Subject: Parcel sorting robots for our hire fleet

We hire out sorting equipment to parcel carriers for their busy months. We want our own low cross-belt robot: a red battery vehicle that carries one parcel over a sorting deck and runs it off sideways, left or right, into a chute. We need 1,000 a year, at a middle price.

Parcels weigh up to 30 kg and measure up to 400 x 400 mm underneath. The robot may stand 360 mm high at most, and must deliver over chute lips 290 mm above the deck. It has to turn on the spot within an 850 mm circle, pass gates 600 mm wide, and weigh no more than 35 kg, as two people lift it.

Fully loaded, it should reach 2 m/s within 2 s and carry parcels off at 1.2 m/s. From full speed it must stop within 1 m on command, and within 1.5 m if its power fails.

The decks are indoors, level and dusty. Neighbouring tiles can be 3 mm out of line. They hold 13.56 MHz tags, with a magnetic strip along each lane. Static must not build up.

Our charging docks have a nose 80 mm wide with two sprung contacts, 44 mm apart and 85 mm above the deck, giving 54 V and 15 A. We want an hour's work from a charge of 15 minutes. Nothing aboard may exceed 60 V.

Hired machines get knocked, trucked about and repaired on site. A worn belt or tired battery must be changeable there with hand tools.

The builder is a sheet metal and machining shop with a small crew that assembles by hand. It can pay for only a handful of large dedicated tools.

The designer's answer:

Positions are in mm from the floor under the middle of the drive axle: x runs rearward, y across, z up.

**What the deck and the parcel ask for**

1. **Design for 60 kg gross.** The parcel is 30 kg and the mass budget for the robot is 26 kg. I size the drives for 60 kg, so that the robot may grow to 30.

2. **Traction decides the chassis.** Stopping from 2.2 m/s at 2.9 m/s² takes 2.2² / (2 x 2.9) = 0.83 m. It needs 60 x 2.9 = 174 N at the tyres. On a dusty deck I don't want to count on a friction much above 0.5, so the drive wheels must carry over 300 N when loaded.

**Turning inside its own length**

3. **Two driven wheels on the body's middle line.** They steer by their difference in speed. Both ends of the body are arcs of 365 mm about the axle's middle, so it turns in about 731 mm. With the axle 200 mm nearer one end, the circle would be 2 x (365 + 200) = 1,130 mm, which fails.

4. **A bogie keeps the drive wheels down.** Four castors and two wheels on a rigid frame would leave the drive wheels hanging over a 3 mm hollow. Sprung wheels would need over 300 N of spring force at all times, but the empty robot weighs only 26 x 9.81 = 255 N, so the springs would lift it off its castors. Instead, both drives and the rear castors form one rocking frame, pivoted at x = 88, z = 146.
   - With the castors trailing, the drive wheels take (269/357) x (227/315) = 54% of a central load, or 320 N of 589 N.
   - The high pivot makes braking press the drive wheels down.
   - Travel of 1.5° down and 1.2° up follows a 5 mm hollow and a 4 mm ridge. A bush in a slot of each side rail stops it.

5. **Wheel drives.** Reaching 2.2 m/s in 2 s takes 60 x 1.1 = 66 N, plus about 12 N of rolling drag. That is 78 x 0.056 / 2 = 2.2 N m per wheel.
   - A 200 W servo motor with an 8:1 planetary gearbox gives 0.64 x 8 x 0.95 = 4.9 N m at 375 rpm, or 2.2 m/s on a 112 mm tyre.
   - Braking needs (174 - 12) x 0.056 / 2 = 4.5 N m, so braking sets the motor's size.
   - The gearbox's two output bearings carry the wheel, so no other axle is needed.

**A belt that fits between 196 and 325 mm**

6. **Belt and rollers.** The belt is 450 mm wide on 65 mm rollers at 410 mm centres, so a 400 mm parcel lies wholly on it. An aluminium sheet bed carries the upper run.

7. **The motor goes inside the belt loop.** Between the cover at 196 and the belt's lower run at 255 there are 59 mm. A 52 mm motor there would leave 7 mm in all, for the belt's sag above it and the conveyor's movement on its mounts below. Inside the loop it fits, under the bed. The price is that an end plate comes off to change the toothed belt.

8. **Belt pull.** The 3 N m gear motor drives through 18 and 28 teeth: 3 x 28/18 x 0.97 = 4.5 N m, or about 133 N at the belt. A 30 kg parcel on the bed drags about 0.3 x 294 = 88 N. Peak torque doubles the pull for starting. Belt speed is 1.36 m/s.

9. **Belt tension.** At 0.2% stretch the belt pulls 1.6 N/mm x 450 x 2 = 1,440 N on each roller. Peak pull at a friction of 0.2 needs about 900 N. Two sliders carry the idler's axle. They give 11 mm of take-up and 19 mm of slack, so that the belt's guide strip passes over the rollers.

10. **Rubber buffers under the conveyor.** Four buffers, 25 x 40, soften the drop of parcels. As a parcel leaves over a roller, the near pair carries 294 x 280/150 = 549 N and the far pair is pulled upward, so the buffers are bonded and screwed at both ends. The end plates' legs stop 12 mm above the cover to leave room for the tilt.

**Frame, skin and what each process asks**

11. **Riveted sheet chassis.** Base, rails and bulkheads are 2.5 mm 5052-H32, laser cut, with every bend at an inside radius equal to the thickness. They need no dedicated tools. A welded frame would pull out of line and need machining afterwards for its pivots.

12. **Machined pieces.** Drive mounts are 8 mm 6061-T6 plate, cut by laser with their seats finished in one set-up. Rollers, hubs and posts are turned. Castor beams, members and the motor block come from plate or bar. Roller axles are 7075-T6, as the belt bends them.

13. **Five injection moulds.** The red cover, two black skirts, charging bay and window are worth moulds at 1,000 a year. Bent sheet can't form the R30 crown or the sunken screw pockets. The cover has 3.5 mm walls and 1.5° of draft. Edges where the moulds shut off lean 3.5°. The tyres are vulcanised on their hubs in a smaller mould.

**Power, signals and stopping**

14. **Lithium-titanate pack, 46 V and 2.9 Ah.** Charging at 15 A is five times its capacity per hour, which this chemistry accepts. It takes 2.9 / 15 h = 12 minutes. Fully charged, the pack stands at 54 V.

15. **Sensing.** A tag reader hangs through the base to 13.5 mm above the deck. Two magnetic sensors follow the strip. Distance sensors look forward and back.

16. **Stopping without power.** A relay on each driver falls shut and loads the motor's windings. The stop button's contacts cut the run signal and the drives' supply.

17. **Cables.** Motor phases and encoder signals run in separate cables. Leads that cross over the drives are tied to fingers on the cross tie. The belt motor's two cables leave the front end plate, pass round the lower run and plug into sockets that stand on the frame and look up through the cover. Antistatic tyres and castors, bare joints and an earth strap drain static.

**Bought in:** servo motors, gearboxes, belt motor, belts, castors, bearings, buffers, battery, sensors, connectors and fasteners.

**Order of assembly**
- Rivet the bulkheads and rails to the base.
- Slide one drive onto its pivot, put the tie rods through and fit its wheel. Add the other drive and wheel, then the beams and castors.
- Fit the charging bay, boards, cross tie and harness.
- Add the bearers, sockets, buffers, posts, skirts and cover.
- Build the conveyor on one end plate, slide on the belt, close it with the other plate and tension it.
- Set the conveyor on its buffers, plug it in, and raise the battery from below.

**Service**
- Battery: with the robot raised, four M5 screws let its hatch down.
- Conveyor: two plugs and four M6 screws free it. The front plate then comes off to change the belt.

**Check against the brief**
- 400 x 400 mm parcel: met; the belt's flat top is 450 x 410 mm. Its 30 kg drag 88 N of the belt's 133 N, but the frame's strength under dropped parcels must still be worked out.
- Height: met, 325 mm of 360.
- Chute lips at 290 mm: met at rest with 35 mm to spare. I estimate a dip of 15 mm at the roller as a full parcel leaves; to be tested.
- Turning circle and gate: met, 731 mm of 850 and 516 mm of 600.
- Mass: not shown yet against the 35 kg limit, as 26 kg is only a budget. The sum of the pieces may come nearer 30 kg, so the first robot is weighed.
- 2 m/s within 2 s: 2.2 m/s by calculation at the motors' rated 48 V, but missed with the pack nearly flat, as 2.2 x 36/48 = 1.65 m/s. The winding or gear ratio must change, or the pack be cut off near 44 V, which shortens the hour's work; then to be tested.
- Belt speed: 1.36 m/s at the motor's rated 48 V, but 1.02 m/s at 36 V, also a miss. The same remedies apply, and the same test.
- Stop within 1 m: 0.83 m by calculation, but it needs a friction of about 0.5; to be tested on a dusty deck.
- Stop without power: estimated at 1.3 m; to be tested.
- 3 mm tile steps: met by the bogie's travel where the step runs across the lane. A step along the lane, between the left and right wheels, can leave a castor hanging by 3 - 3 x 160/486 = 2 mm; to be tested. The lowest metal, the drive mounts, is 8 mm above the deck.
- Tags and strip: provided for; reading to be tested at speed.
- Static: drain path provided; to be tested.
- Dock: met on the sizes given; contacts at y = ±22, z = 85, in a notch 86 to 93 mm wide for the 80 mm nose. The nose's height and length must be asked for: the notch spans z = 62 to 132, and the contacts lie 30 mm inside it.
- 15-minute charge: 12 minutes at the full 15 A; to be tested, as the current may taper near the end.
- An hour's work: 46 x 2.9 = 133 Wh allows 133 W on average; to be tested.
- Under 60 V: 54 V when fully charged. The drivers are set to cut out above 58 V when braking feeds the pack; to be tested. A cut-out stretches the stop to about 1.3 m, so where a full pack's braking current goes must be settled.
- Knocks, transport and dust: to be tested.
- Site repair with hand tools: met for battery and belt. The toothed belt is the slow job.
- Few large tools: met, five injection moulds.
- Middle price: not costed.
- 1,000 a year: not shown; the crew's hours per robot must be worked out.

I accept one further limit. There is no holding brake, so the deck must be level.

There is no bumper either, so collisions are left to the sensors and fleet control. That isn't enough where 60 kg at 2.2 m/s can hit a person, so the protection of people is missed. The robot isn't released until its deck is fenced, with gates that stay locked until every robot inside stands still, and that let none start again before everyone is out. Still to be worked out are the fence's height and line round each carrier's deck, how the gates learn for certain that every robot stands still when the robots report only by radio, and how an open gate keeps the run signal off in all of them, even if the radio or a processor fails. The model has no fence, gates or interlock.

design.py (build123d, millimetres) builds the pieces and their assembly, and ends with product, the parts list, where each made piece names the folder of its shop programs. Its other words: bodies: what moves as one, the first standing still; joins: how the copies of a body hold; joints: a tree, each at 0 in the pose drawn; stops: copies that meet at the end of a range; couples: gears, screws, belts and cables; rolls: how it runs on the floor; order: each copy with the way it comes from, and how far; show: about six seconds of the product at work; along: threaded on before the wire is fixed; carries: the load of its use; yearly: how many are made in a year; spec: the ratings, loads, sizes and flows of such a product; drives: what moves each axis; tools: tool points with their payload; harnesses: wires and cables with their ends, holds and runs, cut to length; tolerances: datums, sizes and fits that matter, by piece. Part 1 of 4:

FILE: design.py
"""Low cross-belt parcel sorting robot for 30 kg. It drives toward -x; its left side is -y."""

import functools
import math

from build123d import *


# Body
BODY_R = 365  # both ends are arcs about the middle of the drive axle
BODY_W = 500
CORNER_R = 130
WAIST_Z = 95  # the three sizes above hold at this height
BODY_TOP = 196
TOP_EDGE_R = 30
TAIL_X, TAIL_DROP = 200, 14  # the top falls toward the rear
WALL = 3.5
INSIDE_R, ROOT_R = WALL / 2, WALL / 4  # where two walls meet, and at the roots of bosses
COVER_DRAFT, SKIRT_DRAFT = 1.5, 1
SHUT_OFF = 3.5  # the upright edges of the notch and the wheel bays lean so many degrees, as the moulds part on them
SEAM_Z = 66  # the seam of cover and skirt at the corners
SEAM_GAP = 0.5
SIDE_WAVE = [(0, 115), (70, 107), (160, 83), (266, SEAM_Z)]  # x, z
REAR_WAVE = [(0, 121), (45, 115), (135, 85), (230, SEAM_Z)]  # y, z
FRONT_WAVE = [(0, 78), (100, 74), (220, SEAM_Z)]  # y, z
POCKET_W, POCKET_Z, POCKET_INSET = 22, 158, 15
POCKET_FLOOR_R, POCKET_RIM_R = 1.5, 2
POCKET_WALL, WELL_WALL = 3, 2  # thinner than the skin, so that the rounded corners make no lumps
POCKET_XS = (-80, 105)
FRONT_POCKET_ANGLE, REAR_POCKET_ANGLE = 20, 58  # round the corner, from the side
WELL_D, WELL_DEPTH = 9.6, 5  # the screw heads lie under the pockets' floors
RIB_T, RIB_H, RIB_XS, RIB_YS = 2.1, 9, (-130, -45, 45, 130), (-190, -115, 115, 190)
WINDOW_HALF = [(220, 155), (206, 135), (68, 135), (52, 116)]  # y, z
WINDOW_T, WINDOW_REBATE, WINDOW_LEDGE = 2, 1.8, 4
WINDOW_PLAY, GATE_PLAY = 0.3, 0.7  # the window's lowest edge leaves room for a gate vestige of 0.5
NOTCH_W, NOTCH_Z0, NOTCH_Z1, NOTCH_R = 90, 62, 132, 5
NOTCH_SEAM_W, NOTCH_SEAM_Z = 93, REAR_WAVE[1][1]  # it is widest at the seam
COVER_LEADS = [(-174, 44), (-200, -44)]  # where the belt motor's phase and feedback cables are plugged in
BUTTON_X, BUTTON_Z, BUTTON_SEAT_D = 324, 186.5, 27  # the stop button's level seat in the tail
SKIRT_Z, SKIRT_EDGE_R, SKIRT_LIP = 13, 6, 12
ARCH_X, ARCH_Y = 66, 220.5  # the skirts turn in beside the wheels
TAB_INSET, TAB_X, TAB_ANGLE, TAB_W, DIMPLE_D = 23, 135, 40, 28, 12

# Chassis, riveted from aluminium sheet
SHEET, THIN_SHEET = 2.5, 1.5  # each is bent at an inside radius of its thickness
FLANGE, RIVET_LINE, RIVET_HOLE = 25, 16, 4.2
EDGE_BREAK, FINGER_D = 0.3, 12  # the chamfer of base and end plates, on outlines and on openings longer than a finger is wide
BASE_Z, BASE_T, BASE_INSET, WHEEL_BAY_W = 19, 2.5, 7, 144
FLOOR = BASE_Z + BASE_T
RAIL_Y, RAIL_L, RAIL_H, NOSE_H = 207, 474, 120, 60
RAIL_RIVET_XS = (-200, -125, -50, 50, 125, 200)
MOTOR_GAP_W, MOTOR_GAP_Z, ROD_HOLE = 70, 108, 17
BULKHEAD_X, BULKHEAD_TOP, SHELF_W = 240, 164, 200
BEARER, BEARER_L = 14, 612  # two square bars across the bulkheads carry the conveyor
BULKHEAD_RIVET_YS, CORNER_RIVET_ZS = (-150, -75, 75, 150), (48, 115)
LOOM_HOLE_Z, GROMMET_HOLE = 135, 30
TIE_SLOT, TIE_BRIDGE = (6, 3), 11  # a pair of slots for each cable tie
BULKHEAD_TIES = [(-50, 70), (50, 70)]  # y, z
CROSS_TIE_W, CROSS_TIE_RIVET_X, FINGER_W = 40, 10, 20
CROSS_TIE_XS, CROSS_TIE_YS = (-10, 70), (-150, -120, -85, -55, -25, 25, 85, 150)
CLINCH = {4: (5.4, 7.9, 2), 5: (6.4, 8.7, 2)}  # hole, body, height

# Wheel drives
WHEEL_D, WHEEL_W, TRACK = 112, 30, 486
AXLE_Z = WHEEL_D / 2
SHOULDER_R, SIPES = 8, 36
HUB_D, DISH_D, DISH_FLAT_D, DISH_DEPTH = 79, 74, 48, 7
WHEEL_PCD, WHEEL_SCREW_SEAT = 34, 18
HUB_HOLLOW_D, HUB_HOLLOW, HUB_SEAT, HUB_POCKET_D, HUB_POCKET = 70, 11, 14, 21, 20.5
FLANGE_D, FLANGE_T, FLANGE_NECK_D, FLANGE_L = 44, 12, 26, 26
END_WASHER_D, END_WASHER_T = 19, 3
PLATE_T = 8  # drive mounts and motor plate
MOUNT_Y, MOUNT_W, MOUNT_Z0, MOUNT_Z1, MOUNT_CORNER_R = 211, 128, 8, 130, 10
MOUNT_SCREW_X, MOUNT_SCREW_ZS, RIGGING_HOLE = 55, (72, 120), 5
FRAME, GEARBOX_L, GEAR_RING_L = 60, 78, 47  # 60 mm planetary gearbox
GEARBOX_PILOT_D, GEARBOX_PCD, COLLAR_L = 40, 52, 5
SHAFT_D, SHAFT_L = 14, 30
KEY, KEY_L, KEY_SUNK, KEYWAY_DEPTH = 5, 20, 3, 2.3  # DIN 6885
SERVO_L, SERVO_PILOT_D, SERVO_PCD, SERVO_FLANGE_T = 95, 50, 70, 7  # 60 mm servo flange
SERVO_SOCKETS, SERVO_SOCKET_H = (52, 82), 18  # phases and encoder, behind the flange
COUPLING_SCREW_X, COUPLING_Z, KEY_Z = 11, -66, (COLLAR_L + SHAFT_L) / 2
WHEEL_RATIO = 8

# Castors, in pairs on two beams
CASTOR_X, CASTOR_Y = 292, 80
CASTOR_D, CASTOR_W, CASTOR_H, CASTOR_TRAIL = 50, 20, 70, 23
CASTOR_PLATE, CASTOR_PLATE_T, CASTOR_BOLTS, CASTOR_WELL_D = 60, 2, 48, 102
REAR_WELL_D, REAR_WELL_X = 106, 291  # the rear pair swings with the bogie
RACE_D, RACE_H, CASTOR_AXLE = 40, 8, (-CASTOR_TRAIL, 0, CASTOR_D / 2 - CASTOR_H)
CASTOR_HUB_D, CASTOR_BEARING_D, CASTOR_BEARING_SUNK, CASTOR_SLEEVE_D = 20, 15, 0.5, 8  # two sealed 696 ball bearings in each wheel
BEAM_X, BEAM_W, BEAM_T, BEAM_END_SCREWS, BEAM_WINDOW_D, CHEEK_H = 260, 28, 10, 16, 36, 22
BEAM_Z = CASTOR_H + BEAM_T / 2

# Bogie: drive mounts, tie rods and rear beam rock as one, so the drive wheels carry over half of any load. The pivot
# stands high, so that the braking force presses them down by as much as the load's pitching would lift them
PIVOT_X, PIVOT_Z, ARM_Z0, ARM_Z1 = 88, 146, 52, 90
MOUNT_EAR_R, RAIL_EAR_R, RAIL_EAR_W, RELIEF_W = 14, 16, 100, 16  # the rail's ear has a wide root between round reliefs
DROOP, BUMP = 1.5, 1.2  # degrees: the drive wheels follow a hollow of 5 mm and a ridge of 4
PIVOT_D, PIVOT_FLANGE_D, PIVOT_SPIGOT_L = 12, 28, 2.2
SIDE_FLOAT, PIVOT_FLOAT = 0.5, 1  # the stop bush meets the rail first, so no side force reaches the ears
BUSH_D, BUSH_L, BUSH_FLANGE_D, BUSH_WALL = 14, 9, 20, 1  # ISO 3547
BUSH_CHAMFER = BUSH_WALL  # its seat clears the bend under the flange
PIVOT_FLANGE_T = MOUNT_Y - RAIL_Y - BUSH_WALL - PIVOT_FLOAT
STOP_X, STOP_Z, STOP_SLOT_W, DOWEL_D, DOWEL_L, DOWEL_HOLE, LEAD_IN = -55, 45, 12, 6, 16, 5.98, 0.4
STOP_BUSH_D, STOP_BUSH_BORE, STOP_FLANGE_D = 10, 5.93, 18
STOP_BUSH_L, STOP_FLANGE_T = DOWEL_L - PLATE_T, MOUNT_Y - RAIL_Y - SIDE_FLOAT

# Conveyor
ROLLER_D, ROLLER_Y, ROLLER_Z, ROLLER_L = 65, 205, 290, 446
BELT_W, BELT_T = 450, 2.5
END_PLATE_X, END_PLATE_T, END_PLATE_H, END_PLATE_EDGE_R = 230, 5, 68, 1.5
LEG_W, LEG_Z, LEG_BLEND_R = 260, 208, 14  # the legs clear the cover when a leaving parcel tilts the conveyor on its buffers
MEMBER_Y, MEMBER_Z, MEMBER_W, MEMBER_T, MEMBER_SCREWS = 116.5, 263.5, 45, 10, 33
MEMBER_WINDOW_D, MEMBER_WINDOW_XS = 25, range(-175, 176, 50)
CENTRE_BAR, CENTRE_BAR_Z = 14, 292
BRACKET_W, BRACKET_T, BRACKET_TOP, BRACKET_X = 184, 4, 255, 310
BRACKET_SCREW_YS, BRACKET_SCREW_Z = (-78, -36, 36, 78), 245
LEDGE_L, LEDGE_W, LEDGE_H, LEDGE_TOP = 276, 32, 30, 254
LEDGE_SCREW_Y, LEDGE_SCREW_Z = 115, 240
BUFFER_X, BUFFER_Y, BUFFER_D, BUFFER_H = 295, 75, 25, 40
BUFFER_Z = BULKHEAD_TOP + BEARER
FOOT_Z = BUFFER_Z + BUFFER_H
CLAMP_YS = (-183, -155)  # the screws that hold the idler's sliders
SLIDER_Y0, SLIDER_Y1, SLIDER_H, SLIDER_T, LUG_L, LUG_T = -217, -127, 16, 6, 8, 14
# As drawn the belt is stretched 0.2%, by 1 mm of travel, and pulls 1440 N on each roller
TAKE_UP = 11  # 5 for a belt that comes 10 too long, and 6 for tracking and relaxation
SLACK_OFF = 19  # the guide strip passes over the rollers from 13.6 on, or from 18.6 if the belt comes 10 too short
JACK_OUT, JACK_HEAD, JACK_L, SPANNER_GAP = 3.5, 3.5, 35, (8, 22)
JACK_Y = SLIDER_Y1 + SLACK_OFF + JACK_HEAD
LEAD_Y, LEAD_ZS, LEAD_HOLE, LEAD_BORE = 57, (304, 239), 22, 12.5  # the belt motor's cables, plugs and all, leave and re-enter the front plate
BED_L, BED_SCREW_XS = 364, (-150, 0, 150)
GROOVE_AT, GROOVE_W, GROOVE_ROOT_W, GROOVE_DEPTH = 24, 8, 5, 5  # for the belt's K6 guide strip
STRIP_NOTCH_W, STRIP_NOTCH_DEPTH = 12, 4
TUBE_WALL, TUBE_SEAT_D, RIM_L, GROOVED_L = 2, 62, 3, 34
# Where a bearing stands outside the tube, the belt bends the fit, so that spigot is long
SPIGOT_L, SPIGOT_HOLLOW_D, SPIGOT_WEB, PLAIN_SPIGOT_L = 40, 54, 3, 12
ROLLER_PIN_D, ROLLER_PIN_L, ROLLER_PIN_AT, ROLLER_PIN_SUNK = 3, 10, 20, 0.1  # ISO 8752
BEARING_BORE, BEARING_D, BEARING_W, BEARING_RELIEF_D, BEARING_LIP = 15, 32, 9, 27, 2  # 6002, sealed, with C3 clearance
BEARING_SEAT_D, SPIGOT_D = BEARING_D - 0.02, TUBE_SEAT_D + 0.09  # press fits, at the middle of their bands
BEARING_X = ROLLER_L / 2 - BEARING_LIP - BEARING_W  # their inner faces
IDLER_AXLE_D, DRIVE_AXLE_D, ABUTMENT_D, ABUTMENT_L = 22, 28, 19, 2  # the belts bend them 7 minutes at the bearings
END_HOLLOW_D, DRIVE_HOLLOW_D = 48, 34
PIN_D, PIN_L, END_FLOAT = 9, 4.5, 0.3
PITCH, TOOTHED_W, TOOTHED_TEETH, MOTOR_TEETH, ROLLER_TEETH = 5, 15, 85, 18, 28  # HTD 5M
PITCH_LINE, TOOTH_DEPTH, TOOTH_ROOT_R, TOOTH_FLARE, TOOTH_TIP_R = 0.572, 2.16, 1.56, 7, 0.48  # HTD 5M
PULLEY_L, PULLEY_HUB_L, PULLEY_FLANGE_T, PULLEY_SPACER = 28, 8, 2, (12.2, 18, 5)
HEAD_L, TEETH_L, NECK_D = 22, 17.5, 38.6
TUBE_X0 = GROOVED_L - ROLLER_L / 2
IDLER_TUBE_L = ROLLER_L / 2 - RIM_L - TUBE_X0
DRIVE_TUBE_L = IDLER_TUBE_L - HEAD_L
IDLER_PINS, DRIVE_PINS = [ROLLER_PIN_AT], [ROLLER_PIN_AT, DRIVE_TUBE_L - ROLLER_PIN_AT]
BELT_MOTOR_D, BELT_MOTOR_L, BELT_MOTOR_Z = 52, 160, 293
BELT_MOTOR_PILOT_D, BELT_MOTOR_PCD, BELT_SHAFT_D, BELT_SHAFT_L = 26, 42, 12, 34
BELT_COLLAR_D, BELT_COLLAR_L = 15, 4
BELT_KEY, BELT_KEY_SUNK, BELT_KEYWAY_DEPTH, BELT_KEY_Z = 4, 2.5, 1.8, 20  # DIN 6885
MOTOR_BLOCK_YS, MOTOR_BLOCK_Z = (120, 161), 287
MOTOR_BLOCK, MOTOR_TAKE_UP = (54, 16, 35), 7
MOTOR_PLATE_X = END_PLATE_X - MOTOR_BLOCK[2] - PLATE_T
PULLEY_X = MOTOR_PLATE_X + BELT_COLLAR_L + PULLEY_SPACER[2]
TOOTHED_X = PULLEY_X + (PULLEY_L + PULLEY_HUB_L) / 2
MEMBER_EARTH_X, PLATE_EARTH, RING_T = 100, (102, 300), 0.8  # the ends of the earth strap
POST_D = 10  # cover posts and tie rods
COVER_POST_L = POCKET_Z - WELL_DEPTH - WALL - FLOOR
CLIP_X, CLIP_Y, CLIP_D, CLIP_REACH = -95, 101, 12.5, 14

# Electrics
BATTERY_X, BATTERY_L, BATTERY_W, BATTERY_H = -133, 150, 130, 102
BATTERY_SOCKETS, BATTERY_SOCKET_H = ((35, 40), (35, -40)), 6  # power and data
STRAP_W, STRAP_SCREW_Y, STRAP_TOE_Y = 40, 79, 87
HATCH, HATCH_SCREW_PITCH, TRAY_W, TRAY_LIP = (158, 177), (90, 196), 212, 20
PAD_SIZE, PAD_CORNER_R, PAD_T, PAD_SQUEEZED = (116, 38), 3, 3, 2.1
READER, READER_H, READER_SCREW_X, READER_OPENING, CARRIER_T = 50, 16, 43, (70, 66), 3
READER_DROP = 11  # from its flange to its face, which hangs clear below the aluminium
TRACK_SENSOR, TRACK_SCREW_Y, TRACK_LEAD_Y = (16, 120, 16), 45, -55
BOARD_T, STANDOFF_L, BOARD_EDGE = 1.6, 8, 5
BOARD_Z = BASE_Z + STANDOFF_L
POWER_BOARD, POWER_AT = (130, 110), (135, 0)
CONTROL_BOARD, CONTROL_AT = (120, 70), (-120, -143)
DRIVER_BOARD, DRIVERS_AT = (140, 76), [(138, -141), (138, 141), (-125, 141)]
POWER_PLUGS = {"J1": (-32, 38), "J2": (34, 38), "J3": (-24, -17), "J4": (-8, -17), "J5": (8, -17), "J6": (42, -8), "J7": (-22, -48)}
CONTROL_PLUGS = {"J1": (53, 8), "J2": (53, -14), "J3": (-53, 14), "J4": (42, 29), "J5": (8, 29), "J6": (-10, 29), "J7": (-53, -10),
                 "J9": (-35, 29), "J10": (26, 29), "J11": (34, -29)}
DRIVER_PLUGS = {"J1": (63, 17), "J2": (-31, 6), "J3": (-56, -20), "J4": (66, 0), "J5": (66, -17)}
GAP_PAD, GAP_PAD_AT = (56, 18, 6.5), (15, 23)  # under each driver's transistors
BAY_X, BAY_WALL, BAY_SCREW_Y, BAY_SCREW_ZS, BAY_BRACKET_H = 328, 2.5, 62, (98, 128), 50
CONTACT_Y, CONTACT_Z, CONTACT_W, CONTACT_H, CONTACT_T, CONTACT_SCREWS = 22, 85, 26, 38, 4, 19
CONTACT_SLEEVE_D = 7  # brass sleeves keep the plastic out of the joints that carry current
SWITCH_Y, SWITCH_HOLE, REAR_SENSOR_Y, BAY_PANEL_Z = 28, 20, -16, 118
SWITCH_DEPTH, SWITCH_TABS, SWITCH_TAB_L = 14, 7, 8
SWITCH_WELL_D, SWITCH_SUNK = 24.5, 4  # the rocker stays 3.5 behind the faces of the contacts
BUTTON_THREAD, BUTTON_THREAD_L, BUTTON_DEPTH, BUTTON_BEZEL, BUTTON_D, BUTTON_TRAVEL = 22, 12, 20, (25, 2.2), 17, 3
SENSOR_SIZE, SENSOR_SCREWS = (44, 20, 14), 34
LENS_SIZE, LENS_H, LENS_CORNER_R, APERTURE_D, APERTURE_PITCH = (22, 12), 4, 2, 8, 10
FRONT_SENSOR_X, FRONT_SENSOR_Z, SENSOR_SHELF_Z, SENSOR_BRACKET_W, SENSOR_RIVET_Y = 356, 135, 112, 48, 16
GASKET_T, GASKET_SQUEEZED = 3, 2.1
PHASE_SOCKET, SIGNAL_SOCKET = (12, 12), (15, 17)
SOCKET_X, SOCKET_PLATE_W, SOCKET_PLATE_Z = (COVER_LEADS[0][0] + COVER_LEADS[1][0]) / 2, 62, BODY_TOP - WALL - 2
SOCKET_THREAD, SOCKET_FLATS, SOCKET_L, SOCKET_FLANGE = 15, 13.5, 16, (18, 1.5)
NOSE_D, NOSE_L, PLUG_D, PLUG_L, BOOT_L, BOOT_ANGLE, BOOT_HEADINGS = 10, 10, 13, 10, 16, 45, (165, 80)
AERIAL_AT, AERIAL_H, AERIAL_STUD_L = (-200, -192), 38, 10

# Blind threads: size and depth
COVER_POST_THREAD, MOTOR_BLOCK_THREAD, ROD_THREAD, BEAM_THREAD = (4, 12), (5, 12), (6, 14), (5, 14)
MEMBER_THREAD, BED_THREAD, AXLE_THREAD = (5, 13), (4, 10), (6, 17)

# Standard fasteners; steel screws get medium threadlocker, or a nylon patch where they touch plastic
CLEAR = {3: 3.4, 4: 4.5, 5: 5.5, 6: 6.6}
COARSE = {3: 0.5, 4: 0.7, 5: 0.8, 6: 1}
CAP_HEAD = {4: (7, 3), 5: (8.5, 4), 6: (10, 5)}  # ISO 4762: head, key
BUTTON_HEAD = {3: (5.7, 2), 4: (7.6, 2.5), 5: (9.5, 3), 6: (10.5, 4)}  # ISO 7380: head, key
WASHER = {4: (4.3, 9, 0.8), 6: (6.4, 12, 1.6)}  # ISO 7089
LARGE_WASHER = {5: (5.3, 15, 1), 6: (6.4, 18, 1.6)}  # ISO 7093
TOOTHED_WASHER = {4: (4.3, 8, 0.5), 5: (5.3, 10, 0.6)}  # DIN 6798 A
SHIM = (6.06, 12, 1)  # DIN 988
SINK_D = 9  # ISO 10642 M4

UP = (Align.CENTER, Align.CENTER, Align.MIN)
DOWN = (Align.CENTER, Align.CENTER, Align.MAX)
BOTH = (-1, 1)
FAR = 500


def on_corner(end, side, angle, inset):
    """x, y and the outward heading of a point that lies so far inside a corner of the body."""
    y = BODY_W / 2 - CORNER_R
    x = math.sqrt((BODY_R - CORNER_R) ** 2 - y**2)
    u, v = end * math.sin(math.radians(angle)), side * math.cos(math.radians(angle))
    return end * x + (CORNER_R - inset) * u, side * y + (CORNER_R - inset) * v, math.degrees(math.atan2(v, u))


def on_circle(diameter, count, start=0):
    turns = [math.radians(start + 360 * k / count) for k in range(count)]
    return [(diameter / 2 * math.cos(a), diameter / 2 * math.sin(a)) for a in turns]


def board_holes(size, at=(0, 0)):
    return [(at[0] + i * (size[0] / 2 - BOARD_EDGE), at[1] + j * (size[1] / 2 - BOARD_EDGE)) for i in BOTH for j in BOTH]


def pitch_radius(teeth):
    return teeth * PITCH / (2 * math.pi)


def tip_radius(teeth):
    return pitch_radius(teeth) - PITCH_LINE


def pulley_centres():
    """The distance at which the toothed belt is taut."""
    free = PITCH * (TOOTHED_TEETH - (MOTOR_TEETH + ROLLER_TEETH) / 2)
    return (free + math.sqrt(free**2 - 8 * pitch_radius(ROLLER_TEETH - MOTOR_TEETH) ** 2)) / 4


POCKETS = [(x, s * (BODY_W / 2 - POCKET_INSET), s * 90) for x in POCKET_XS for s in BOTH]
POCKETS += [on_corner(end, s, angle, POCKET_INSET) for end, angle in ((-1, FRONT_POCKET_ANGLE), (1, REAR_POCKET_ANGLE)) for s in BOTH]
TABS = [(end * TAB_X, s * (BODY_W / 2 - TAB_INSET), s * 90) for end in BOTH for s in BOTH]
TABS += [on_corner(end, s, TAB_ANGLE, TAB_INSET) for end in BOTH for s in BOTH]
TABS += [(end * (BODY_R - TAB_INSET), 0, 90 - 90 * end) for end in BOTH]
FLOOR_RIVETS = [(x, s * (RAIL_Y - RIVET_LINE)) for s in BOTH for x in RAIL_RIVET_XS]
FLOOR_RIVETS += [(end * (BULKHEAD_X - RIVET_LINE), y) for end in BOTH for y in BULKHEAD_RIVET_YS]
POWER_HOLES = [*board_holes(POWER_BOARD), (0, 0)]
STANDOFFS = [(POWER_AT[0] + x, POWER_AT[1] + y) for x, y in POWER_HOLES] + board_holes(CONTROL_BOARD, CONTROL_AT)
STANDOFFS += [p for at in DRIVERS_AT for p in board_holes(DRIVER_BOARD, at)]
MOUNT_SCREWS = [(MOUNT_SCREW_X, z - AXLE_Z) for z in MOUNT_SCREW_ZS]  # these four lines from the axle
MOUNT_PIVOT, MOUNT_DOWEL = (PIVOT_X, PIVOT_Z - AXLE_Z), (STOP_X, STOP_Z - AXLE_Z)
MOUNT_RIGGING = (MOUNT_SCREW_X, 0)  # a pin through mount and rail holds the bogie level while it is screwed together
ARM_SCREWS = [(BEAM_X + s * BEAM_END_SCREWS / 2, BEAM_Z - AXLE_Z) for s in BOTH]
GEARBOX_SCREWS, SERVO_SCREWS, WHEEL_SCREWS = on_circle(GEARBOX_PCD, 4, 45), on_circle(SERVO_PCD, 4, 45), on_circle(WHEEL_PCD, 3)
CASTORS = [(end * CASTOR_X, s * CASTOR_Y) for end in BOTH for s in BOTH]
BEAM_SCREWS = [(CASTOR_X + i * CASTOR_BOLTS / 2, s * CASTOR_Y + j * CASTOR_BOLTS / 2) for s in BOTH for i in BOTH for j in BOTH]
BEARER_SCREWS = [(end * (BULKHEAD_X + RIVET_LINE), s * BUFFER_Y) for end in BOTH for s in BOTH]
MEMBER_HOLES = [(s * MEMBER_Y + k * MEMBER_SCREWS / 2, MEMBER_Z) for s in BOTH for k in BOTH]
MEMBER_TAPS = [(CLIP_X, CLIP_Y - MEMBER_Y), (MEMBER_EARTH_X, 0)]
LEDGE_SCREWS = [(s * LEDGE_SCREW_Y, LEDGE_SCREW_Z) for s in BOTH]
SOCKET_SCREWS = [(SOCKET_X, s * BUFFER_Y) for s in BOTH]
APERTURES = [(s * APERTURE_PITCH / 2, 0) for s in BOTH]
BAY_SCREWS = [(s * BAY_SCREW_Y, z) for s in BOTH for z in BAY_SCREW_ZS]
HATCH_SCREWS = [(i * HATCH_SCREW_PITCH[0] / 2, j * HATCH_SCREW_PITCH[1] / 2) for i in BOTH for j in BOTH]
STRAP_SCREWS = [(0, s * STRAP_SCREW_Y) for s in BOTH]
TRACK_SENSORS = [(end * (BULKHEAD_X - RIVET_LINE), 0) for end in BOTH]
TRACK_SCREWS = [(x, s * TRACK_SCREW_Y) for x, _ in TRACK_SENSORS for s in BOTH]
BLOCK_SCREWS = [(y - sum(MOTOR_BLOCK_YS) / 2, 0) for y in MOTOR_BLOCK_YS]
CONTACT_HOLES = [(s * CONTACT_Y, CONTACT_Z + k * CONTACT_SCREWS / 2) for k in BOTH for s in BOTH]
BELT_MOTOR_SCREWS = on_circle(BELT_MOTOR_PCD, 4, 45)
BELT_MOTOR_Y = ROLLER_Y - math.sqrt(pulley_centres() ** 2 - (BELT_MOTOR_Z - ROLLER_Z) ** 2)


# Shared features


def slope(angle):
    return math.tan(math.radians(angle))


def drill(plane, points, diameter, depth=None):
    """Plain holes square to a plane: right through, or so deep behind it."""
    with BuildPart() as holes:
        with BuildSketch(plane):
            with Locations(*points):
                Circle(diameter / 2)
        extrude(amount=-(depth or FAR), both=depth is None)
    return holes.part


def tap(plane, points, size, depth):
    """Blind threads behind a plane, with the tap drill's run-out."""
    core, floor = (size - COARSE[size]) / 2, depth + 2 * COARSE[size]
    with BuildPart() as one:
        with BuildSketch(Plane.XZ):
            Polygon((0, 0), (0, -floor - 0.6 * core), (core, -floor), (core, -depth), (size / 2, -depth), (size / 2, 0), align=None)
        revolve(axis=Axis.Z)
    return [plane * Pos(*p) * one.part for p in points]


def bent(thickness, *corners):
    """The section of a sheet whose right-hand face runs through these square corners."""
    points = [Vector(*p) for p in corners]
    runs = [(b - a).normalized() for a, b in zip(points, points[1:])]
    lefts = [Vector(-r.Y, r.X) * thickness for r in runs]
    others = [p + a + b for p, a, b in zip(points, [Vector(), *lefts], [*lefts, Vector()])]
    with BuildSketch() as section:
        Polygon(*points, *others[::-1], align=None)
        for k in range(1, len(points) - 1):
            inner, outer = (others[k], points[k]) if runs[k - 1].cross(runs[k]).Z > 0 else (points[k], others[k])
            fillet(section.vertices().sort_by_distance(inner)[0], thickness)
            fillet(section.vertices().sort_by_distance(outer)[0], 2 * thickness)
    return section.sketch


def ear(centre, radius, left, right):
    """A round tip whose flanks run straight down to these two points."""
    middle, touches = Vector(centre), []
    for foot, way in ((left, -1), (right, 1)):
        reach = Vector(foot) - middle
        touches.append(middle + reach.normalized().rotate(Axis.Z, way * math.degrees(math.acos(radius / reach.length))) * radius)
    with BuildSketch() as outline:
        with BuildLine():
            flanks = Polyline(touches[0], left, right, touches[1])
            TangentArc(touches[1], touches[0], tangent=flanks % 1)
        make_face()
    return outline.sketch


def rims(part, *circles):
    """The round edges about z that have these diameters and heights."""
    edges = part.edges().filter_by(GeomType.CIRCLE)
    return [e for e in edges for d, z in circles if abs(2 * e.radius - d) < 0.1 and (e.arc_center - Vector(0, 0, z)).length < 0.01]


def handled(face):
    """The contours of a plate's face that a hand can meet: its openings, then its outline."""
    return [w for w in face.inner_wires() if max(w.bounding_box().size) > FINGER_D] + [face.outer_wire()]


def headed(places):
    return [Location((x, y, 0), heading) for x, y, heading in places]


# Cover, skirts and window


def plan(inset):
    with BuildSketch() as outline:
        Circle(BODY_R - inset)
        Rectangle(2 * FAR, BODY_W - 2 * inset, mode=Mode.INTERSECT)
        fillet([v for v in outline.vertices() if abs(v.Y) > 1], CORNER_R - inset)
    return outline.sketch


def wave(half):
    with BuildSketch() as hump:
        with BuildLine():
            Spline(*[(-u, z) for u, z in half[:0:-1]], *half, tangents=[(1, 0), (1, 0)])
            reach = half[-1][0]
            Polyline((reach, SEAM_Z), (reach, 0), (-reach, 0), (-reach, SEAM_Z))
        make_face()
    return hump.sketch


@functools.cache
def under_seam(notch_z):
    """All that lies under the seam, which steps to notch_z in the rear notch."""
    start = SIDE_WAVE[-1][0] + 1
    with BuildPart() as below:
        with Locations((0, 0, SEAM_Z)):
            Box(2 * FAR, 2 * FAR, BODY_TOP, align=DOWN)
        extrude(Plane.XZ * wave(SIDE_WAVE), amount=FAR, both=True)
        extrude(Plane.YZ.offset(start) * wave(REAR_WAVE), amount=FAR - start, dir=(1, 0, 0))
        extrude(Plane.YZ.offset(-start) * wave(FRONT_WAVE), amount=FAR - start, dir=(-1, 0, 0))
        mouth_z = NOTCH_Z0 + NOTCH_Z1 - notch_z
        root = NOTCH_SEAM_W / 2 - abs(notch_z - NOTCH_SEAM_Z) * slope(SHUT_OFF)
        mouth = root + (NOTCH_Z1 - NOTCH_Z0) * slope(SHUT_OFF)
        with BuildSketch(Plane.YZ.offset(BAY_X)) as notch:
            Polygon((-root, notch_z), (root, notch_z), (mouth, mouth_z), (-mouth, mouth_z), align=None)
            fillet([v for v in notch.vertices() if abs(v.Y - notch_z) < 1], NOTCH_R)
        extrude(amount=FAR - BAY_X, dir=(1, 0, 0), mode=Mode.ADD if notch_z > mouth_z else Mode.SUBTRACT)
    return below.part


@functools.cache
def cover_wall(inset):
    low = SEAM_Z - 5 - inset
    with BuildPart() as wall:
        extrude(Pos(0, 0, low) * plan(inset - (WAIST_Z - low) * slope(COVER_DRAFT)), amount=BODY_TOP, taper=COVER_DRAFT)
    return wall.part


def cover_form(inset):
    """The cover's outside as one solid, or the room so far inside it."""
    top, reach, side = BODY_TOP - inset, BODY_R + 5, min(inset, POCKET_WALL)
    with BuildPart() as pocket:
        rise = BODY_TOP - POCKET_Z + 2 * WALL
        with BuildSketch(Plane((0, 0, POCKET_Z - inset + rise), (1, 0, 0), (0, 0, -1))):
            with Locations((POCKET_INSET, 0)):
                SlotCenterToCenter(2 * POCKET_INSET, POCKET_W + 2 * side + 2 * rise * slope(COVER_DRAFT))
        extrude(amount=rise, taper=COVER_DRAFT)
        fillet(pocket.faces().sort_by(Axis.Z)[0].edges(), POCKET_FLOOR_R + side)
        well = WELL_D / 2 + min(inset, WELL_WALL)
        with Locations((0, 0, POCKET_Z - inset)):
            Cone(well, well + 0.2, WELL_DEPTH, align=DOWN)
        if inset:
            fillet(rims(pocket, (2 * (well + 0.2), POCKET_Z - inset)), ROOT_R)
    with BuildPart() as form:
        add(cover_wall(inset))
        with BuildSketch(Plane.XZ):
            with BuildLine():
                Polyline((reach, top - TAIL_DROP), (reach, 0), (-reach, 0), (-reach, top), (TAIL_X, top))
                TangentArc((TAIL_X, top), (reach, top - TAIL_DROP), tangent=(1, 0))
            make_face()
        extrude(amount=FAR, both=True, mode=Mode.INTERSECT)
        crown = [e for e in form.edges() if e.bounding_box().min.Z > WAIST_Z and (e.center() - Vector(TAIL_X, 0, top)).length > 1]
        fillet(crown, TOP_EDGE_R - inset)
        skin = form.part.shell()
        with Locations(*headed(POCKETS)):
            add(pocket.part, mode=Mode.SUBTRACT)
        near = [e for e in form.edges() if any(math.hypot(e.center().X - x, e.center().Y - y) < POCKET_W for x, y, _ in POCKETS)]
        fillet([e for e in near if skin.distance_to(e.center()) < 0.01], INSIDE_R if inset else POCKET_RIM_R)
        with Locations((BUTTON_X, 0, BUTTON_Z - inset)):
            Cone(BUTTON_SEAT_D / 2 + inset, BUTTON_SEAT_D / 2 + inset + 3, BODY_TOP - BUTTON_Z, align=UP, mode=Mode.SUBTRACT)
    return form.part


def window_prism(inset, depth):
    """The window's outline, so far inside its rim, from so deep under the cover's face outward."""
    with BuildPart() as prism:
        with BuildSketch(Plane.YZ.offset(-FAR)) as outline:
            Polygon(*[(-y, z) for y, z in WINDOW_HALF], *WINDOW_HALF[::-1], align=None)
            if inset:
                offset(amount=-inset, kind=Kind.INTERSECTION)
            fillet(outline.vertices(), 1.5)
        extrude(amount=FAR - SIDE_WAVE[-1][0])
        add(cover_wall(depth), mode=Mode.SUBTRACT)
    return prism.part


@functools.cache
def cover_outside():
    return cover_form(0)


@functools.cache
def cover_room():
    ceiling = Plane((0, 0, BODY_TOP - WALL), (1, 0, 0), (0, 0, -1))
    with BuildPart() as room:
        add(cover_form(WALL))
        with BuildSketch(ceiling):
            with Locations(*[(x, 0) for x in RIB_XS]):
                Rectangle(RIB_T, 2 * RIB_YS[-1] + 20)
        extrude(amount=RIB_H, taper=1, mode=Mode.SUBTRACT)
        with BuildSketch(ceiling):
            with Locations(*[(0, y) for y in RIB_YS]):
                Rectangle(2 * TAIL_X - 10, RIB_T)
        extrude(amount=RIB_H, taper=1, mode=Mode.SUBTRACT)
    return room.part


@functools.cache
def cover_holes():
    """For the screws, the four buffers, the two grommets and the stop button."""
    with BuildPart() as holes:
        add(drill(Plane.XY.offset(POCKET_Z - 1), [p[:2] for p in POCKETS], CLEAR[5], WELL_DEPTH + WALL))
        with Locations(*[(i * BUFFER_X, j * BUFFER_Y, BODY_TOP + 1) for i in BOTH for j in BOTH]):
            Cone(BUFFER_D / 2 + 4.5, BUFFER_D / 2 + 4, 16, align=DOWN)
        add(drill(Plane.XY.offset(BODY_TOP + 1), COVER_LEADS, GROMMET_HOLE, WALL + 2))
        add(drill(Plane.XY.offset(BUTTON_Z + 1), [(BUTTON_X, 0)], BUTTON_THREAD + 0.3, WALL + 2))
    return holes.part


def make_cover():
    with BuildPart() as cover:
        add(cover_outside())
        add(cover_room(), mode=Mode.SUBTRACT)
        add(under_seam(NOTCH_Z1), mode=Mode.SUBTRACT)
        add(cover_holes(), mode=Mode.SUBTRACT)
        add(window_prism(0, WINDOW_REBATE), mode=Mode.SUBTRACT)
        add(window_prism(WINDOW_LEDGE, WALL + 1), mode=Mode.SUBTRACT)
    return cover.part


def make_window():
    with BuildPart() as window:
        add(window_prism(WINDOW_PLAY, WINDOW_REBATE))
        add(cover_wall(WINDOW_REBATE - WINDOW_T), mode=Mode.INTERSECT)
        split(bisect_by=Plane.XY.offset(WINDOW_HALF[-1][1] + GATE_PLAY))
    return window.part


def skirt_form(end, inset):
    """A skirt's outside as one solid, or the room so far inside it; end is -1 at the front."""
    top = NOTCH_Z1 + inset
    arch = Plane((end * (ARCH_X + inset), 0, WAIST_Z), z_dir=(end, 0, slope(SKIRT_DRAFT)))
    with BuildPart() as form:
        extrude(Pos(0, 0, -top) * plan(inset - (top - WAIST_Z) * slope(SKIRT_DRAFT)), amount=top - SKIRT_Z - inset, taper=SKIRT_DRAFT)
        mirror(about=Plane.XY, mode=Mode.REPLACE)
        fillet(form.edges().group_by(Axis.Z)[0], SKIRT_EDGE_R - inset)
        split(bisect_by=arch)
        if inset:
            fillet(form.faces().filter_by(arch)[0].edges().sort_by(Axis.Z)[:-1], INSIDE_R)
        with Locations(*[(x, y, BASE_Z - WALL + inset) for x, y, _ in TABS if x * end > 0]):
            Cone(DIMPLE_D / 2 + inset + 1, DIMPLE_D / 2 + inset, WALL + 1, align=DOWN, mode=Mode.SUBTRACT)
    return form.part


def skirt_opening():
    """The gap between a skirt's turned-in ends, seen along x."""
    lean = NOTCH_Z1 * slope(SHUT_OFF)
    with BuildSketch() as opening:
        Polygon((-ARCH_Y, 0), (ARCH_Y, 0), (ARCH_Y + lean, NOTCH_Z1), (-ARCH_Y - lean, NOTCH_Z1), align=None)
    return Plane.YZ * opening.sketch


def skirt_room(end):
    """The skirt is open between its lip and its tabs, and toward the middle of the robot."""
    with BuildPart() as room:
        add(skirt_form(end, WALL))
        with BuildSketch(Plane.XY.offset(SKIRT_Z - 1)):
            add(plan(SKIRT_LIP))
            with Locations((end * (ARCH_X + SKIRT_LIP + FAR / 2), 0)):
                Rectangle(FAR, 2 * FAR, mode=Mode.INTERSECT)
            with Locations(*[at * Pos(TAB_INSET, 0) for at in headed(TABS)]):
                SlotCenterToCenter(2 * TAB_INSET, TAB_W, mode=Mode.SUBTRACT)
        extrude(amount=WALL + 2)
        extrude(skirt_opening(), amount=ARCH_X + SKIRT_LIP + 1, dir=(end, 0, 0))
        add(drill(Plane.XY.offset(FLOOR), [(x, y) for x, y, _ in TABS if x * end > 0], CLEAR[5], FLOOR), mode=Mode.ADD)
    return room.part


def under_skirt_rim():
    return Pos(0, 0, -SEAM_GAP) * under_seam(NOTCH_Z0)


def skirt(end):
    with BuildPart() as shell:
        add(skirt_form(end, 0))
        add(skirt_room(end), mode=Mode.SUBTRACT)
        add(under_skirt_rim(), mode=Mode.INTERSECT)
    return shell.part


def make_front_skirt():
    return skirt(-1)


def make_rear_skirt():
    return skirt(1)


def sensor_cutout():
    with BuildSketch() as cutout:
        RectangleRounded(LENS_SIZE[0] + 1, LENS_SIZE[1] + 1, 2)
        with GridLocations(SENSOR_SCREWS, 0, 2, 1):
            Circle(CLEAR[3] / 2)
    return cutout.sketch


def switch_well():
    """The well in the charging bay, with the main switch's hole in its floor."""
    with BuildPart() as well:
        with Locations(SWITCH):
            Cone(SWITCH_WELL_D / 2, SWITCH_WELL_D / 2 + 0.25, SWITCH_SUNK, align=UP)
            fillet(well.edges().sort_by(Axis.X)[0], BAY_WALL / 4)
            Cylinder(SWITCH_HOLE / 2, BAY_WALL, align=DOWN)
    return well.part


def make_charging_bay():
    """The black recess behind the rear notch: it carries contacts, sensor and main switch."""
    middle, height, face = (NOTCH_Z0 + NOTCH_Z1) / 2, NOTCH_Z1 - NOTCH_Z0, Plane.YZ.offset(BAY_X + BAY_WALL)
    flange_z = sum(BAY_SCREW_ZS) / 2
    rim = flange_z + BAY_BRACKET_H / 2 - NOTCH_Z1  # the back stands out all round, so the walls' roots are rounded on both sides
    with BuildPart() as bay:
        with BuildSketch(face) as outside:
            with Locations((0, middle)):
                RectangleRounded(NOTCH_W + 2 * BAY_WALL, height + 2 * BAY_WALL, 2 + BAY_WALL)
        extrude(amount=BODY_R - BAY_X, taper=0.75)
        with BuildSketch(Plane((BODY_R, 0, middle), (0, 1, 0), (-1, 0, 0))):
            RectangleRounded(NOTCH_W + 0.8, height + 0.8, 2.4)
        extrude(amount=BODY_R - BAY_X, taper=0.75, mode=Mode.SUBTRACT)
        Cylinder(BODY_R - WALL - 3.5, BODY_TOP, align=UP, rotation=(0, 0, 90), mode=Mode.INTERSECT)
        with BuildSketch(face) as back:
            with Locations((0, middle)):
                RectangleRounded(NOTCH_W + 2 * rim, height + 2 * rim, 2 + rim)
            with Locations((0, flange_z)):
                RectangleRounded(2 * BAY_SCREW_Y + 18, BAY_BRACKET_H, 4)
            for side in BOTH:
                fillet(back.vertices().sort_by_distance((side * (NOTCH_W / 2 + rim), flange_z - BAY_BRACKET_H / 2))[0], 4)
        extrude(amount=-BAY_WALL)
        fillet([e for e in bay.edges().filter_by(face) if outside.sketch.distance_to(e.center()) < 0.01], BAY_WALL / 2)
        with BuildSketch(face):
            with Locations(*BAY_SCREWS):
                Circle(CLEAR[4] / 2)
            with Locations(*CONTACT_HOLES):
                Circle(CONTACT_SLEEVE_D / 2 + 0.1)
            with Locations((REAR_SENSOR_Y, BAY_PANEL_Z)):
                add(sensor_cutout())
        extrude(amount=-BAY_WALL, mode=Mode.SUBTRACT)
        with Locations(SWITCH * Pos(0, 0, -BAY_WALL)):
            Cone(SWITCH_WELL_D / 2 + BAY_WALL, SWITCH_WELL_D / 2 + BAY_WALL + 0.25, SWITCH_SUNK, align=UP)
        fillet(bay.edges(Select.LAST).filter_by(GeomType.CIRCLE), BAY_WALL / 4)
        add(switch_well(), mode=Mode.SUBTRACT)
    return bay.part


# Chassis


def base_plate_blank():
    with BuildPart() as base:
        with BuildSketch(Plane.XY.offset(BASE_Z)):
            add(plan(BASE_INSET))
            with Locations(*[(0, s * (RAIL_Y + WHEEL_W)) for s in BOTH]):
                RectangleRounded(WHEEL_BAY_W, 2 * WHEEL_W, 3, mode=Mode.SUBTRACT)
            RectangleRounded(*READER_OPENING, 6, mode=Mode.SUBTRACT)
            with Locations((BATTERY_X, 0)):
                RectangleRounded(*HATCH, 2, mode=Mode.SUBTRACT)
            for points, diameter in (
                (CASTORS[:2], CASTOR_WELL_D),
                ([(REAR_WELL_X, s * CASTOR_Y) for s in BOTH], REAR_WELL_D),
                (FLOOR_RIVETS + STANDOFFS, RIVET_HOLE),
                ([p[:2] for p in POCKETS] + TRACK_SCREWS, CLEAR[4]),
                ([p[:2] for p in TABS] + [(s * READER_SCREW_X, 0) for s in BOTH], CLINCH[4][0]),
                ([(BATTERY_X + x, y) for x, y in HATCH_SCREWS], CLINCH[5][0]),
            ):
                with Locations(*points):
                    Circle(diameter / 2, mode=Mode.SUBTRACT)
        extrude(amount=BASE_T)
    return base.part


def make_base_plate():
    with BuildPart() as base:
        add(base_plate_blank())
        chamfer([e for face in base.faces().filter_by(Plane.XY) for wire in handled(face) for e in wire.edges()], EDGE_BREAK)
    return base.part


def make_left_side_rail():
    """Its nose carries the front castor beam, an ear of its web the bogie's pivot, and the ends of a slot stop the bogie."""
    top, root, tip = FLOOR + RAIL_H, -RAIL_L / 2, -BEAM_X - BEAM_W / 2
    ear_z, lever = top - 2 * SHEET, Vector(PIVOT_X - STOP_X, PIVOT_Z - STOP_Z)
    fall, rise = [lever.length * math.sin(math.radians(angle)) for angle in (DROOP, BUMP)]
    with BuildPart() as rail:
        extrude(Plane.YZ * bent(SHEET, (FLANGE - RAIL_Y, top), (-RAIL_Y, top), (-RAIL_Y, FLOOR), (FLANGE - RAIL_Y, FLOOR)), amount=RAIL_L / 2, both=True)
        with BuildSketch(Plane.XZ):  # the top flange stops short of the ear, with a relief on each side
            with Locations((PIVOT_X, ear_z)):
                Rectangle(RAIL_EAR_W + 2 * RELIEF_W, FLANGE, align=(Align.CENTER, Align.MIN))
                with GridLocations(RAIL_EAR_W + RELIEF_W, 0, 2, 1):
                    Circle(RELIEF_W / 2)
        extrude(amount=FAR, mode=Mode.SUBTRACT)
        with BuildSketch(Plane.XZ.offset(RAIL_Y - SHEET)):
            add(ear((PIVOT_X, PIVOT_Z), RAIL_EAR_R, (PIVOT_X - RAIL_EAR_W / 2, ear_z), (PIVOT_X + RAIL_EAR_W / 2, ear_z)))
        extrude(amount=SHEET)
        with BuildSketch(Plane.XZ.offset(RAIL_Y - SHEET)) as nose:
            Polygon((root, BEAM_Z - NOSE_H / 2), (root, BEAM_Z + NOSE_H / 2), (tip, BEAM_Z + CHEEK_H / 2), (tip, BEAM_Z - CHEEK_H / 2), align=None)
            fillet(nose.vertices().group_by(Axis.X)[0], 4)
            with Locations(*[(-x, BEAM_Z) for x, _ in ARM_SCREWS]):
                Circle(CLEAR[5] / 2, mode=Mode.SUBTRACT)
        extrude(amount=SHEET)
        with BuildSketch(Plane.XZ):
            RectangleRounded(MOTOR_GAP_W, 2 * MOTOR_GAP_Z, 6)
            with Locations(Location((STOP_X, STOP_Z), math.degrees(math.atan2(lever.Y, lever.X))) * Pos(0, (rise - fall) / 2)):
                SlotOverall(STOP_BUSH_D + rise + fall, STOP_SLOT_W, rotation=90)
            with Locations((0, AXLE_Z)):
                for points, diameter in ((MOUNT_SCREWS, ROD_HOLE), ([MOUNT_PIVOT], PIVOT_D + 0.1), ([MOUNT_RIGGING], RIGGING_HOLE)):
                    with Locations(*points):
                        Circle(diameter / 2)
            with Locations(*[(s * (BULKHEAD_X - RIVET_LINE), z) for s in BOTH for z in CORNER_RIVET_ZS]):
                Circle(RIVET_HOLE / 2)
        extrude(amount=FAR, mode=Mode.SUBTRACT)
        add(drill(Plane.XY.offset(FLOOR + SHEET), [(x, RIVET_LINE - RAIL_Y) for x in RAIL_RIVET_XS], RIVET_HOLE, SHEET), mode=Mode.SUBTRACT)
        add(drill(Plane.XY.offset(top), [(s * CROSS_TIE_RIVET_X, RIVET_LINE - RAIL_Y) for s in BOTH], RIVET_HOLE, SHEET), mode=Mode.SUBTRACT)
        add(drill(Plane.XY.offset(top), [AERIAL_AT], CLEAR[6], SHEET), mode=Mode.SUBTRACT)
    return rail.part


def make_right_side_rail():
    with BuildPart() as rail:
        add(make_left_side_rail())
        mirror(about=Plane.XZ, mode=Mode.REPLACE)
    return rail.part


def make_bulkhead():
    """The rear one, with a shelf for the two bearers; turned about z it is the front one. It walls the boards off from the castors."""
    x, side = BULKHEAD_X, RAIL_Y - SHEET
    web, foot, low, high = side - 2 * SHEET, RAIL_Y - FLANGE - 3, CORNER_RIVET_ZS[0] - 12, CORNER_RIVET_ZS[1] + 12
    half = [(foot, FLOOR + 2 * SHEET), (foot, low - 6), (web, low - 4), (web, high + 6), (SHELF_W / 2, BULKHEAD_TOP - 10)]
    with BuildPart() as bulkhead:
        with BuildSketch(Plane.YZ.offset(x - SHEET)):
            Polygon(*half, *[(-y, z) for y, z in half[::-1]], align=None)
        extrude(amount=SHEET)
        extrude(Plane.XZ * bent(SHEET, (x - FLANGE, FLOOR), (x, FLOOR), (x, low)), amount=foot, both=True)
        shelf_z = BULKHEAD_TOP - SHEET
        extrude(Plane.XZ * bent(SHEET, (x, high), (x, shelf_z), (x + FLANGE, shelf_z)), amount=SHELF_W / 2, both=True)
        extrude(Plane.XY.offset(low) * bent(SHEET, (x - FLANGE, -side), (x, -side), (x, side), (x - FLANGE, side)), amount=high - low, dir=(0, 0, 1))
        fillet(bulkhead.edges().filter_by(Axis.Z).group_by(Axis.X)[-1], 10)
        with BuildSketch(Plane.YZ.offset(x - SHEET)):
            with Locations((0, LOOM_HOLE_Z)):
                Circle(GROMMET_HOLE / 2)
            with Locations(*[(y, z + s * TIE_BRIDGE / 2) for y, z in BULKHEAD_TIES for s in BOTH]):
                SlotOverall(*TIE_SLOT)
            with Locations(*BAY_SCREWS, *[(s * SENSOR_RIVET_Y, SENSOR_SHELF_Z - RIVET_LINE) for s in BOTH]):
                Circle(RIVET_HOLE / 2)
        extrude(amount=SHEET, mode=Mode.SUBTRACT)
        add(drill(Plane.XY, [(x - RIVET_LINE, y) for y in BULKHEAD_RIVET_YS], RIVET_HOLE), mode=Mode.SUBTRACT)
        add(drill(Plane.XZ, [(x - RIVET_LINE, z) for z in CORNER_RIVET_ZS], RIVET_HOLE), mode=Mode.SUBTRACT)
        add(drill(Plane.XY, BEARER_SCREWS[2:], CLINCH[5][0]), mode=Mode.SUBTRACT)
        add(drill(Plane.XY, TRACK_SCREWS[2:], CLEAR[4]), mode=Mode.SUBTRACT)
    return bulkhead.part

def make_bearer():
    """A buffer screws into each end; with the full load over one roller it takes 300 N there."""
    with BuildPart() as bearer:
        Box(BEARER_L, BEARER, BEARER, align=UP)
        with GridLocations(2 * BUFFER_X, 0, 2, 1):
            Hole(6 / 2)  # M6
        with GridLocations(2 * (BULKHEAD_X + RIVET_LINE), 0, 2, 1):
            Hole(CLEAR[5] / 2)
        with Locations((SOCKET_X, 0)):
            Hole(4 / 2)  # M4
    return bearer.part


def make_socket_plate():
    """It bridges the bearers and holds the conveyor's two sockets up in the cover's grommets, so the cover lifts off free of them."""
    side, toe, top = BUFFER_Y - BEARER / 2 - 4, BUFFER_Y + BEARER / 2, SOCKET_PLATE_Z - THIN_SHEET
    corners = [(-toe, BUFFER_Z), (-side, BUFFER_Z), (-side, top), (side, top), (side, BUFFER_Z), (toe, BUFFER_Z)]
    with BuildPart() as plate:
        extrude(Plane.YZ.offset(SOCKET_X) * bent(THIN_SHEET, *corners), amount=SOCKET_PLATE_W / 2, both=True)
        fillet([e for e in plate.edges().filter_by(Axis.Z) if abs(e.center().Y) > toe - 1], 3)
        with BuildSketch(Plane.XY.offset(top)):
            with Locations(*COVER_LEADS):
                add(socket_section(0.2))
        extrude(amount=THIN_SHEET, mode=Mode.SUBTRACT)
        add(drill(Plane.XY, SOCKET_SCREWS, CLEAR[4]), mode=Mode.SUBTRACT)
    return plate.part


def make_cross_tie():
    """It ties the rails together over the drives, and its fingers carry the cables across them."""
    with BuildPart() as tie:
        with BuildSketch() as outline:
            Rectangle(CROSS_TIE_W, 2 * RAIL_Y - 4 * SHEET)
            with Locations(*[(0, y) for y in CROSS_TIE_YS]):
                Rectangle(CROSS_TIE_XS[1] + FINGER_W / 2, FINGER_W, align=(Align.MIN, Align.CENTER))
            fillet(outline.vertices(), 4)
            with GridLocations(2 * CROSS_TIE_RIVET_X, 2 * (RAIL_Y - RIVET_LINE), 2, 2):
                Circle(RIVET_HOLE / 2, mode=Mode.SUBTRACT)
            with Locations(*[(x, y + s * TIE_BRIDGE / 2) for x in CROSS_TIE_XS for y in CROSS_TIE_YS for s in BOTH]):
                SlotOverall(*TIE_SLOT, mode=Mode.SUBTRACT)
        extrude(amount=SHEET)
    return tie.part


def make_bay_bracket():
    web = BAY_SCREW_Y - RIVET_LINE
    with BuildPart() as bracket:
        extrude(bent(SHEET, (BULKHEAD_X, web + FLANGE), (BULKHEAD_X, web), (BAY_X, web), (BAY_X, web + FLANGE)), amount=BAY_BRACKET_H / 2, both=True)
        holes = [(BAY_SCREW_Y, z - sum(BAY_SCREW_ZS) / 2) for z in BAY_SCREW_ZS]
        add(drill(Plane.YZ.offset(BULKHEAD_X + SHEET), holes, RIVET_HOLE, SHEET), mode=Mode.SUBTRACT)
        add(drill(Plane.YZ.offset(BAY_X), holes, CLINCH[4][0], SHEET), mode=Mode.SUBTRACT)
    return bracket.part


def make_sensor_bracket():
    corners = [(FRONT_SENSOR_X, FRONT_SENSOR_Z + 12), (FRONT_SENSOR_X, SENSOR_SHELF_Z), (BULKHEAD_X, SENSOR_SHELF_Z), (BULKHEAD_X, SENSOR_SHELF_Z - FLANGE)]
    with BuildPart() as bracket:
        extrude(Plane.XZ * bent(SHEET, *corners), amount=SENSOR_BRACKET_W / 2, both=True)
        extrude(Plane.YZ.offset(FRONT_SENSOR_X) * Pos(0, FRONT_SENSOR_Z) * sensor_cutout(), amount=SHEET, mode=Mode.SUBTRACT)
        add(drill(Plane.YZ, [(s * SENSOR_RIVET_Y, SENSOR_SHELF_Z - RIVET_LINE) for s in BOTH], RIVET_HOLE), mode=Mode.SUBTRACT)
    return bracket.part


def post(length, thread):
    """A round spacer with this thread (size, depth) in each end."""
    with BuildPart() as spacer:
        Cylinder(POST_D / 2, length, align=UP)
        chamfer(spacer.edges().filter_by(GeomType.CIRCLE), 0.5)
        for face in (Plane.YX, Plane.XY.offset(length)):
            add(tap(face, [(0, 0)], *thread), mode=Mode.SUBTRACT)
    return spacer.part


def make_cover_post():
    return post(COVER_POST_L, COVER_POST_THREAD)


def make_battery_tray():
    """The hatch under the base: four screws let it down, with the pack strapped between its lips."""
    end = BATTERY_L / 2 + 0.5 + SHEET
    with BuildPart() as tray:
        extrude(Plane.XZ * bent(SHEET, (-end, TRAY_LIP), (-end, 0), (end, 0), (end, TRAY_LIP)), amount=STRAP_TOE_Y, both=True)
        with BuildSketch():
            RectangleRounded(2 * (end - 2 * SHEET), TRAY_W, 6)
        extrude(amount=SHEET)
        add(drill(Plane.XY, HATCH_SCREWS, CLEAR[5]), mode=Mode.SUBTRACT)
        add(drill(Plane.XY, STRAP_SCREWS, CLINCH[5][0]), mode=Mode.SUBTRACT)
    return tray.part


def make_battery_strap():
    side, top, toe = BATTERY_W / 2 + 0.5, BATTERY_H + PAD_SQUEEZED, STRAP_TOE_Y
    with BuildPart() as strap:
        extrude(Plane.YZ * bent(SHEET, (-toe, 0), (-side, 0), (-side, top), (side, top), (side, 0), (toe, 0)), amount=STRAP_W / 2, both=True)
        add(drill(Plane.XY, STRAP_SCREWS, CLEAR[5]), mode=Mode.SUBTRACT)
    return strap.part


def make_battery_pad():
    with BuildPart() as pad:
        with BuildSketch():
            RectangleRounded(*PAD_SIZE, PAD_CORNER_R)
        extrude(amount=PAD_T)
    return pad.part


def make_sensor_gasket():
    """Black foam from the lens to the window: its web keeps the pane's reflection of the emitter out of the receiver."""
    with BuildPart() as gasket:
        with BuildSketch():
            RectangleRounded(*LENS_SIZE, LENS_CORNER_R)
            with Locations(*APERTURES):
                Circle(APERTURE_D / 2, mode=Mode.SUBTRACT)
        extrude(amount=GASKET_T)
    return gasket.part


def make_reader_carrier():
    """A plastic frame that shuts the opening round the tag reader, and keeps metal away from its aerial."""
    with BuildPart() as pane:
        with BuildSketch():
            RectangleRounded(2 * READER_SCREW_X + 16, READER_OPENING[1] + 6, 6)
            RectangleRounded(READER + 0.6, READER + 0.6, 6, mode=Mode.SUBTRACT)
            with GridLocations(2 * READER_SCREW_X, 0, 2, 1):
                Circle(CLEAR[4] / 2, mode=Mode.SUBTRACT)
        extrude(amount=CARRIER_T)
    return pane.part


def make_charging_contact():
    with BuildPart() as contact:
        with BuildSketch():
            RectangleRounded(CONTACT_W, CONTACT_H, 3)
        extrude(amount=CONTACT_T)
        with Locations(*[(0, s * CONTACT_SCREWS / 2, CONTACT_T) for s in BOTH]):
            CounterSinkHole(CLEAR[4] / 2, SINK_D / 2, counter_sink_angle=90)
    return contact.part


def board(size, holes):
    with BuildPart() as laminate:
        with BuildSketch():
            Rectangle(*size)
            with Locations(*holes):
                Circle(1.6, mode=Mode.SUBTRACT)
        extrude(amount=BOARD_T)
    return laminate.part


def make_power_board():
    return board(POWER_BOARD, POWER_HOLES)


def make_control_board():
    return board(CONTROL_BOARD, board_holes(CONTROL_BOARD))


def make_driver_board():
    return board(DRIVER_BOARD, board_holes(DRIVER_BOARD))


# Wheel drive: z runs outward along the axle from the gearbox's face, y is up


def drive_mount_blank():
    root, wrist, tip = MOUNT_W / 2, BEAM_X - BEAM_W / 2, BEAM_X + BEAM_W / 2
    low, high = BEAM_Z - CHEEK_H / 2, BEAM_Z + CHEEK_H / 2
    with BuildPart() as mount:
        with BuildSketch() as outline:
            with Locations((0, (MOUNT_Z0 + MOUNT_Z1) / 2 - AXLE_Z)):
                RectangleRounded(MOUNT_W, MOUNT_Z1 - MOUNT_Z0, MOUNT_CORNER_R)
            with Locations((0, -AXLE_Z)):
                Polygon((root, ARM_Z0), (wrist, low), (tip, low), (tip, high), (wrist, high), (PIVOT_X, ARM_Z1), (root, ARM_Z1), align=None)
                Polygon((PIVOT_X, ARM_Z1), (root / 2, MOUNT_Z1), (root / 2, ARM_Z1), align=None)
                add(ear((PIVOT_X, PIVOT_Z), MOUNT_EAR_R, (root / 2, MOUNT_Z1), (PIVOT_X, ARM_Z1)))
            fillet([v for v in outline.vertices() if v.X > root - 1 and ARM_Z0 - 1 < v.Y + AXLE_Z < ARM_Z1 + 1], 4)
            for points, diameter in (
                ([(0, 0)], GEARBOX_PILOT_D),  # H7
                ([MOUNT_PIVOT], BUSH_D),  # H7
                ([MOUNT_DOWEL], DOWEL_HOLE),
                ([MOUNT_RIGGING], RIGGING_HOLE),
                (GEARBOX_SCREWS + ARM_SCREWS, CLEAR[5]),
                (MOUNT_SCREWS, CLEAR[6]),
            ):
                with Locations(*points):
                    Circle(diameter / 2, mode=Mode.SUBTRACT)
        extrude(amount=PLATE_T)
    return mount.part


def make_drive_mount():
    """One side of the bogie: its ear rises to the pivot, and its arm runs back to the castor beam. It serves left and right."""
    with BuildPart() as mount:
        add(drive_mount_blank())
        for seats, width in (((GEARBOX_PILOT_D, DOWEL_HOLE), LEAD_IN), ((BUSH_D,), BUSH_CHAMFER)):
            chamfer([e for e in mount.edges().filter_by(GeomType.CIRCLE) if round(2 * e.radius, 2) in seats], width)
    return mount.part


def make_tie_rod():
    return post(2 * MOUNT_Y, ROD_THREAD)
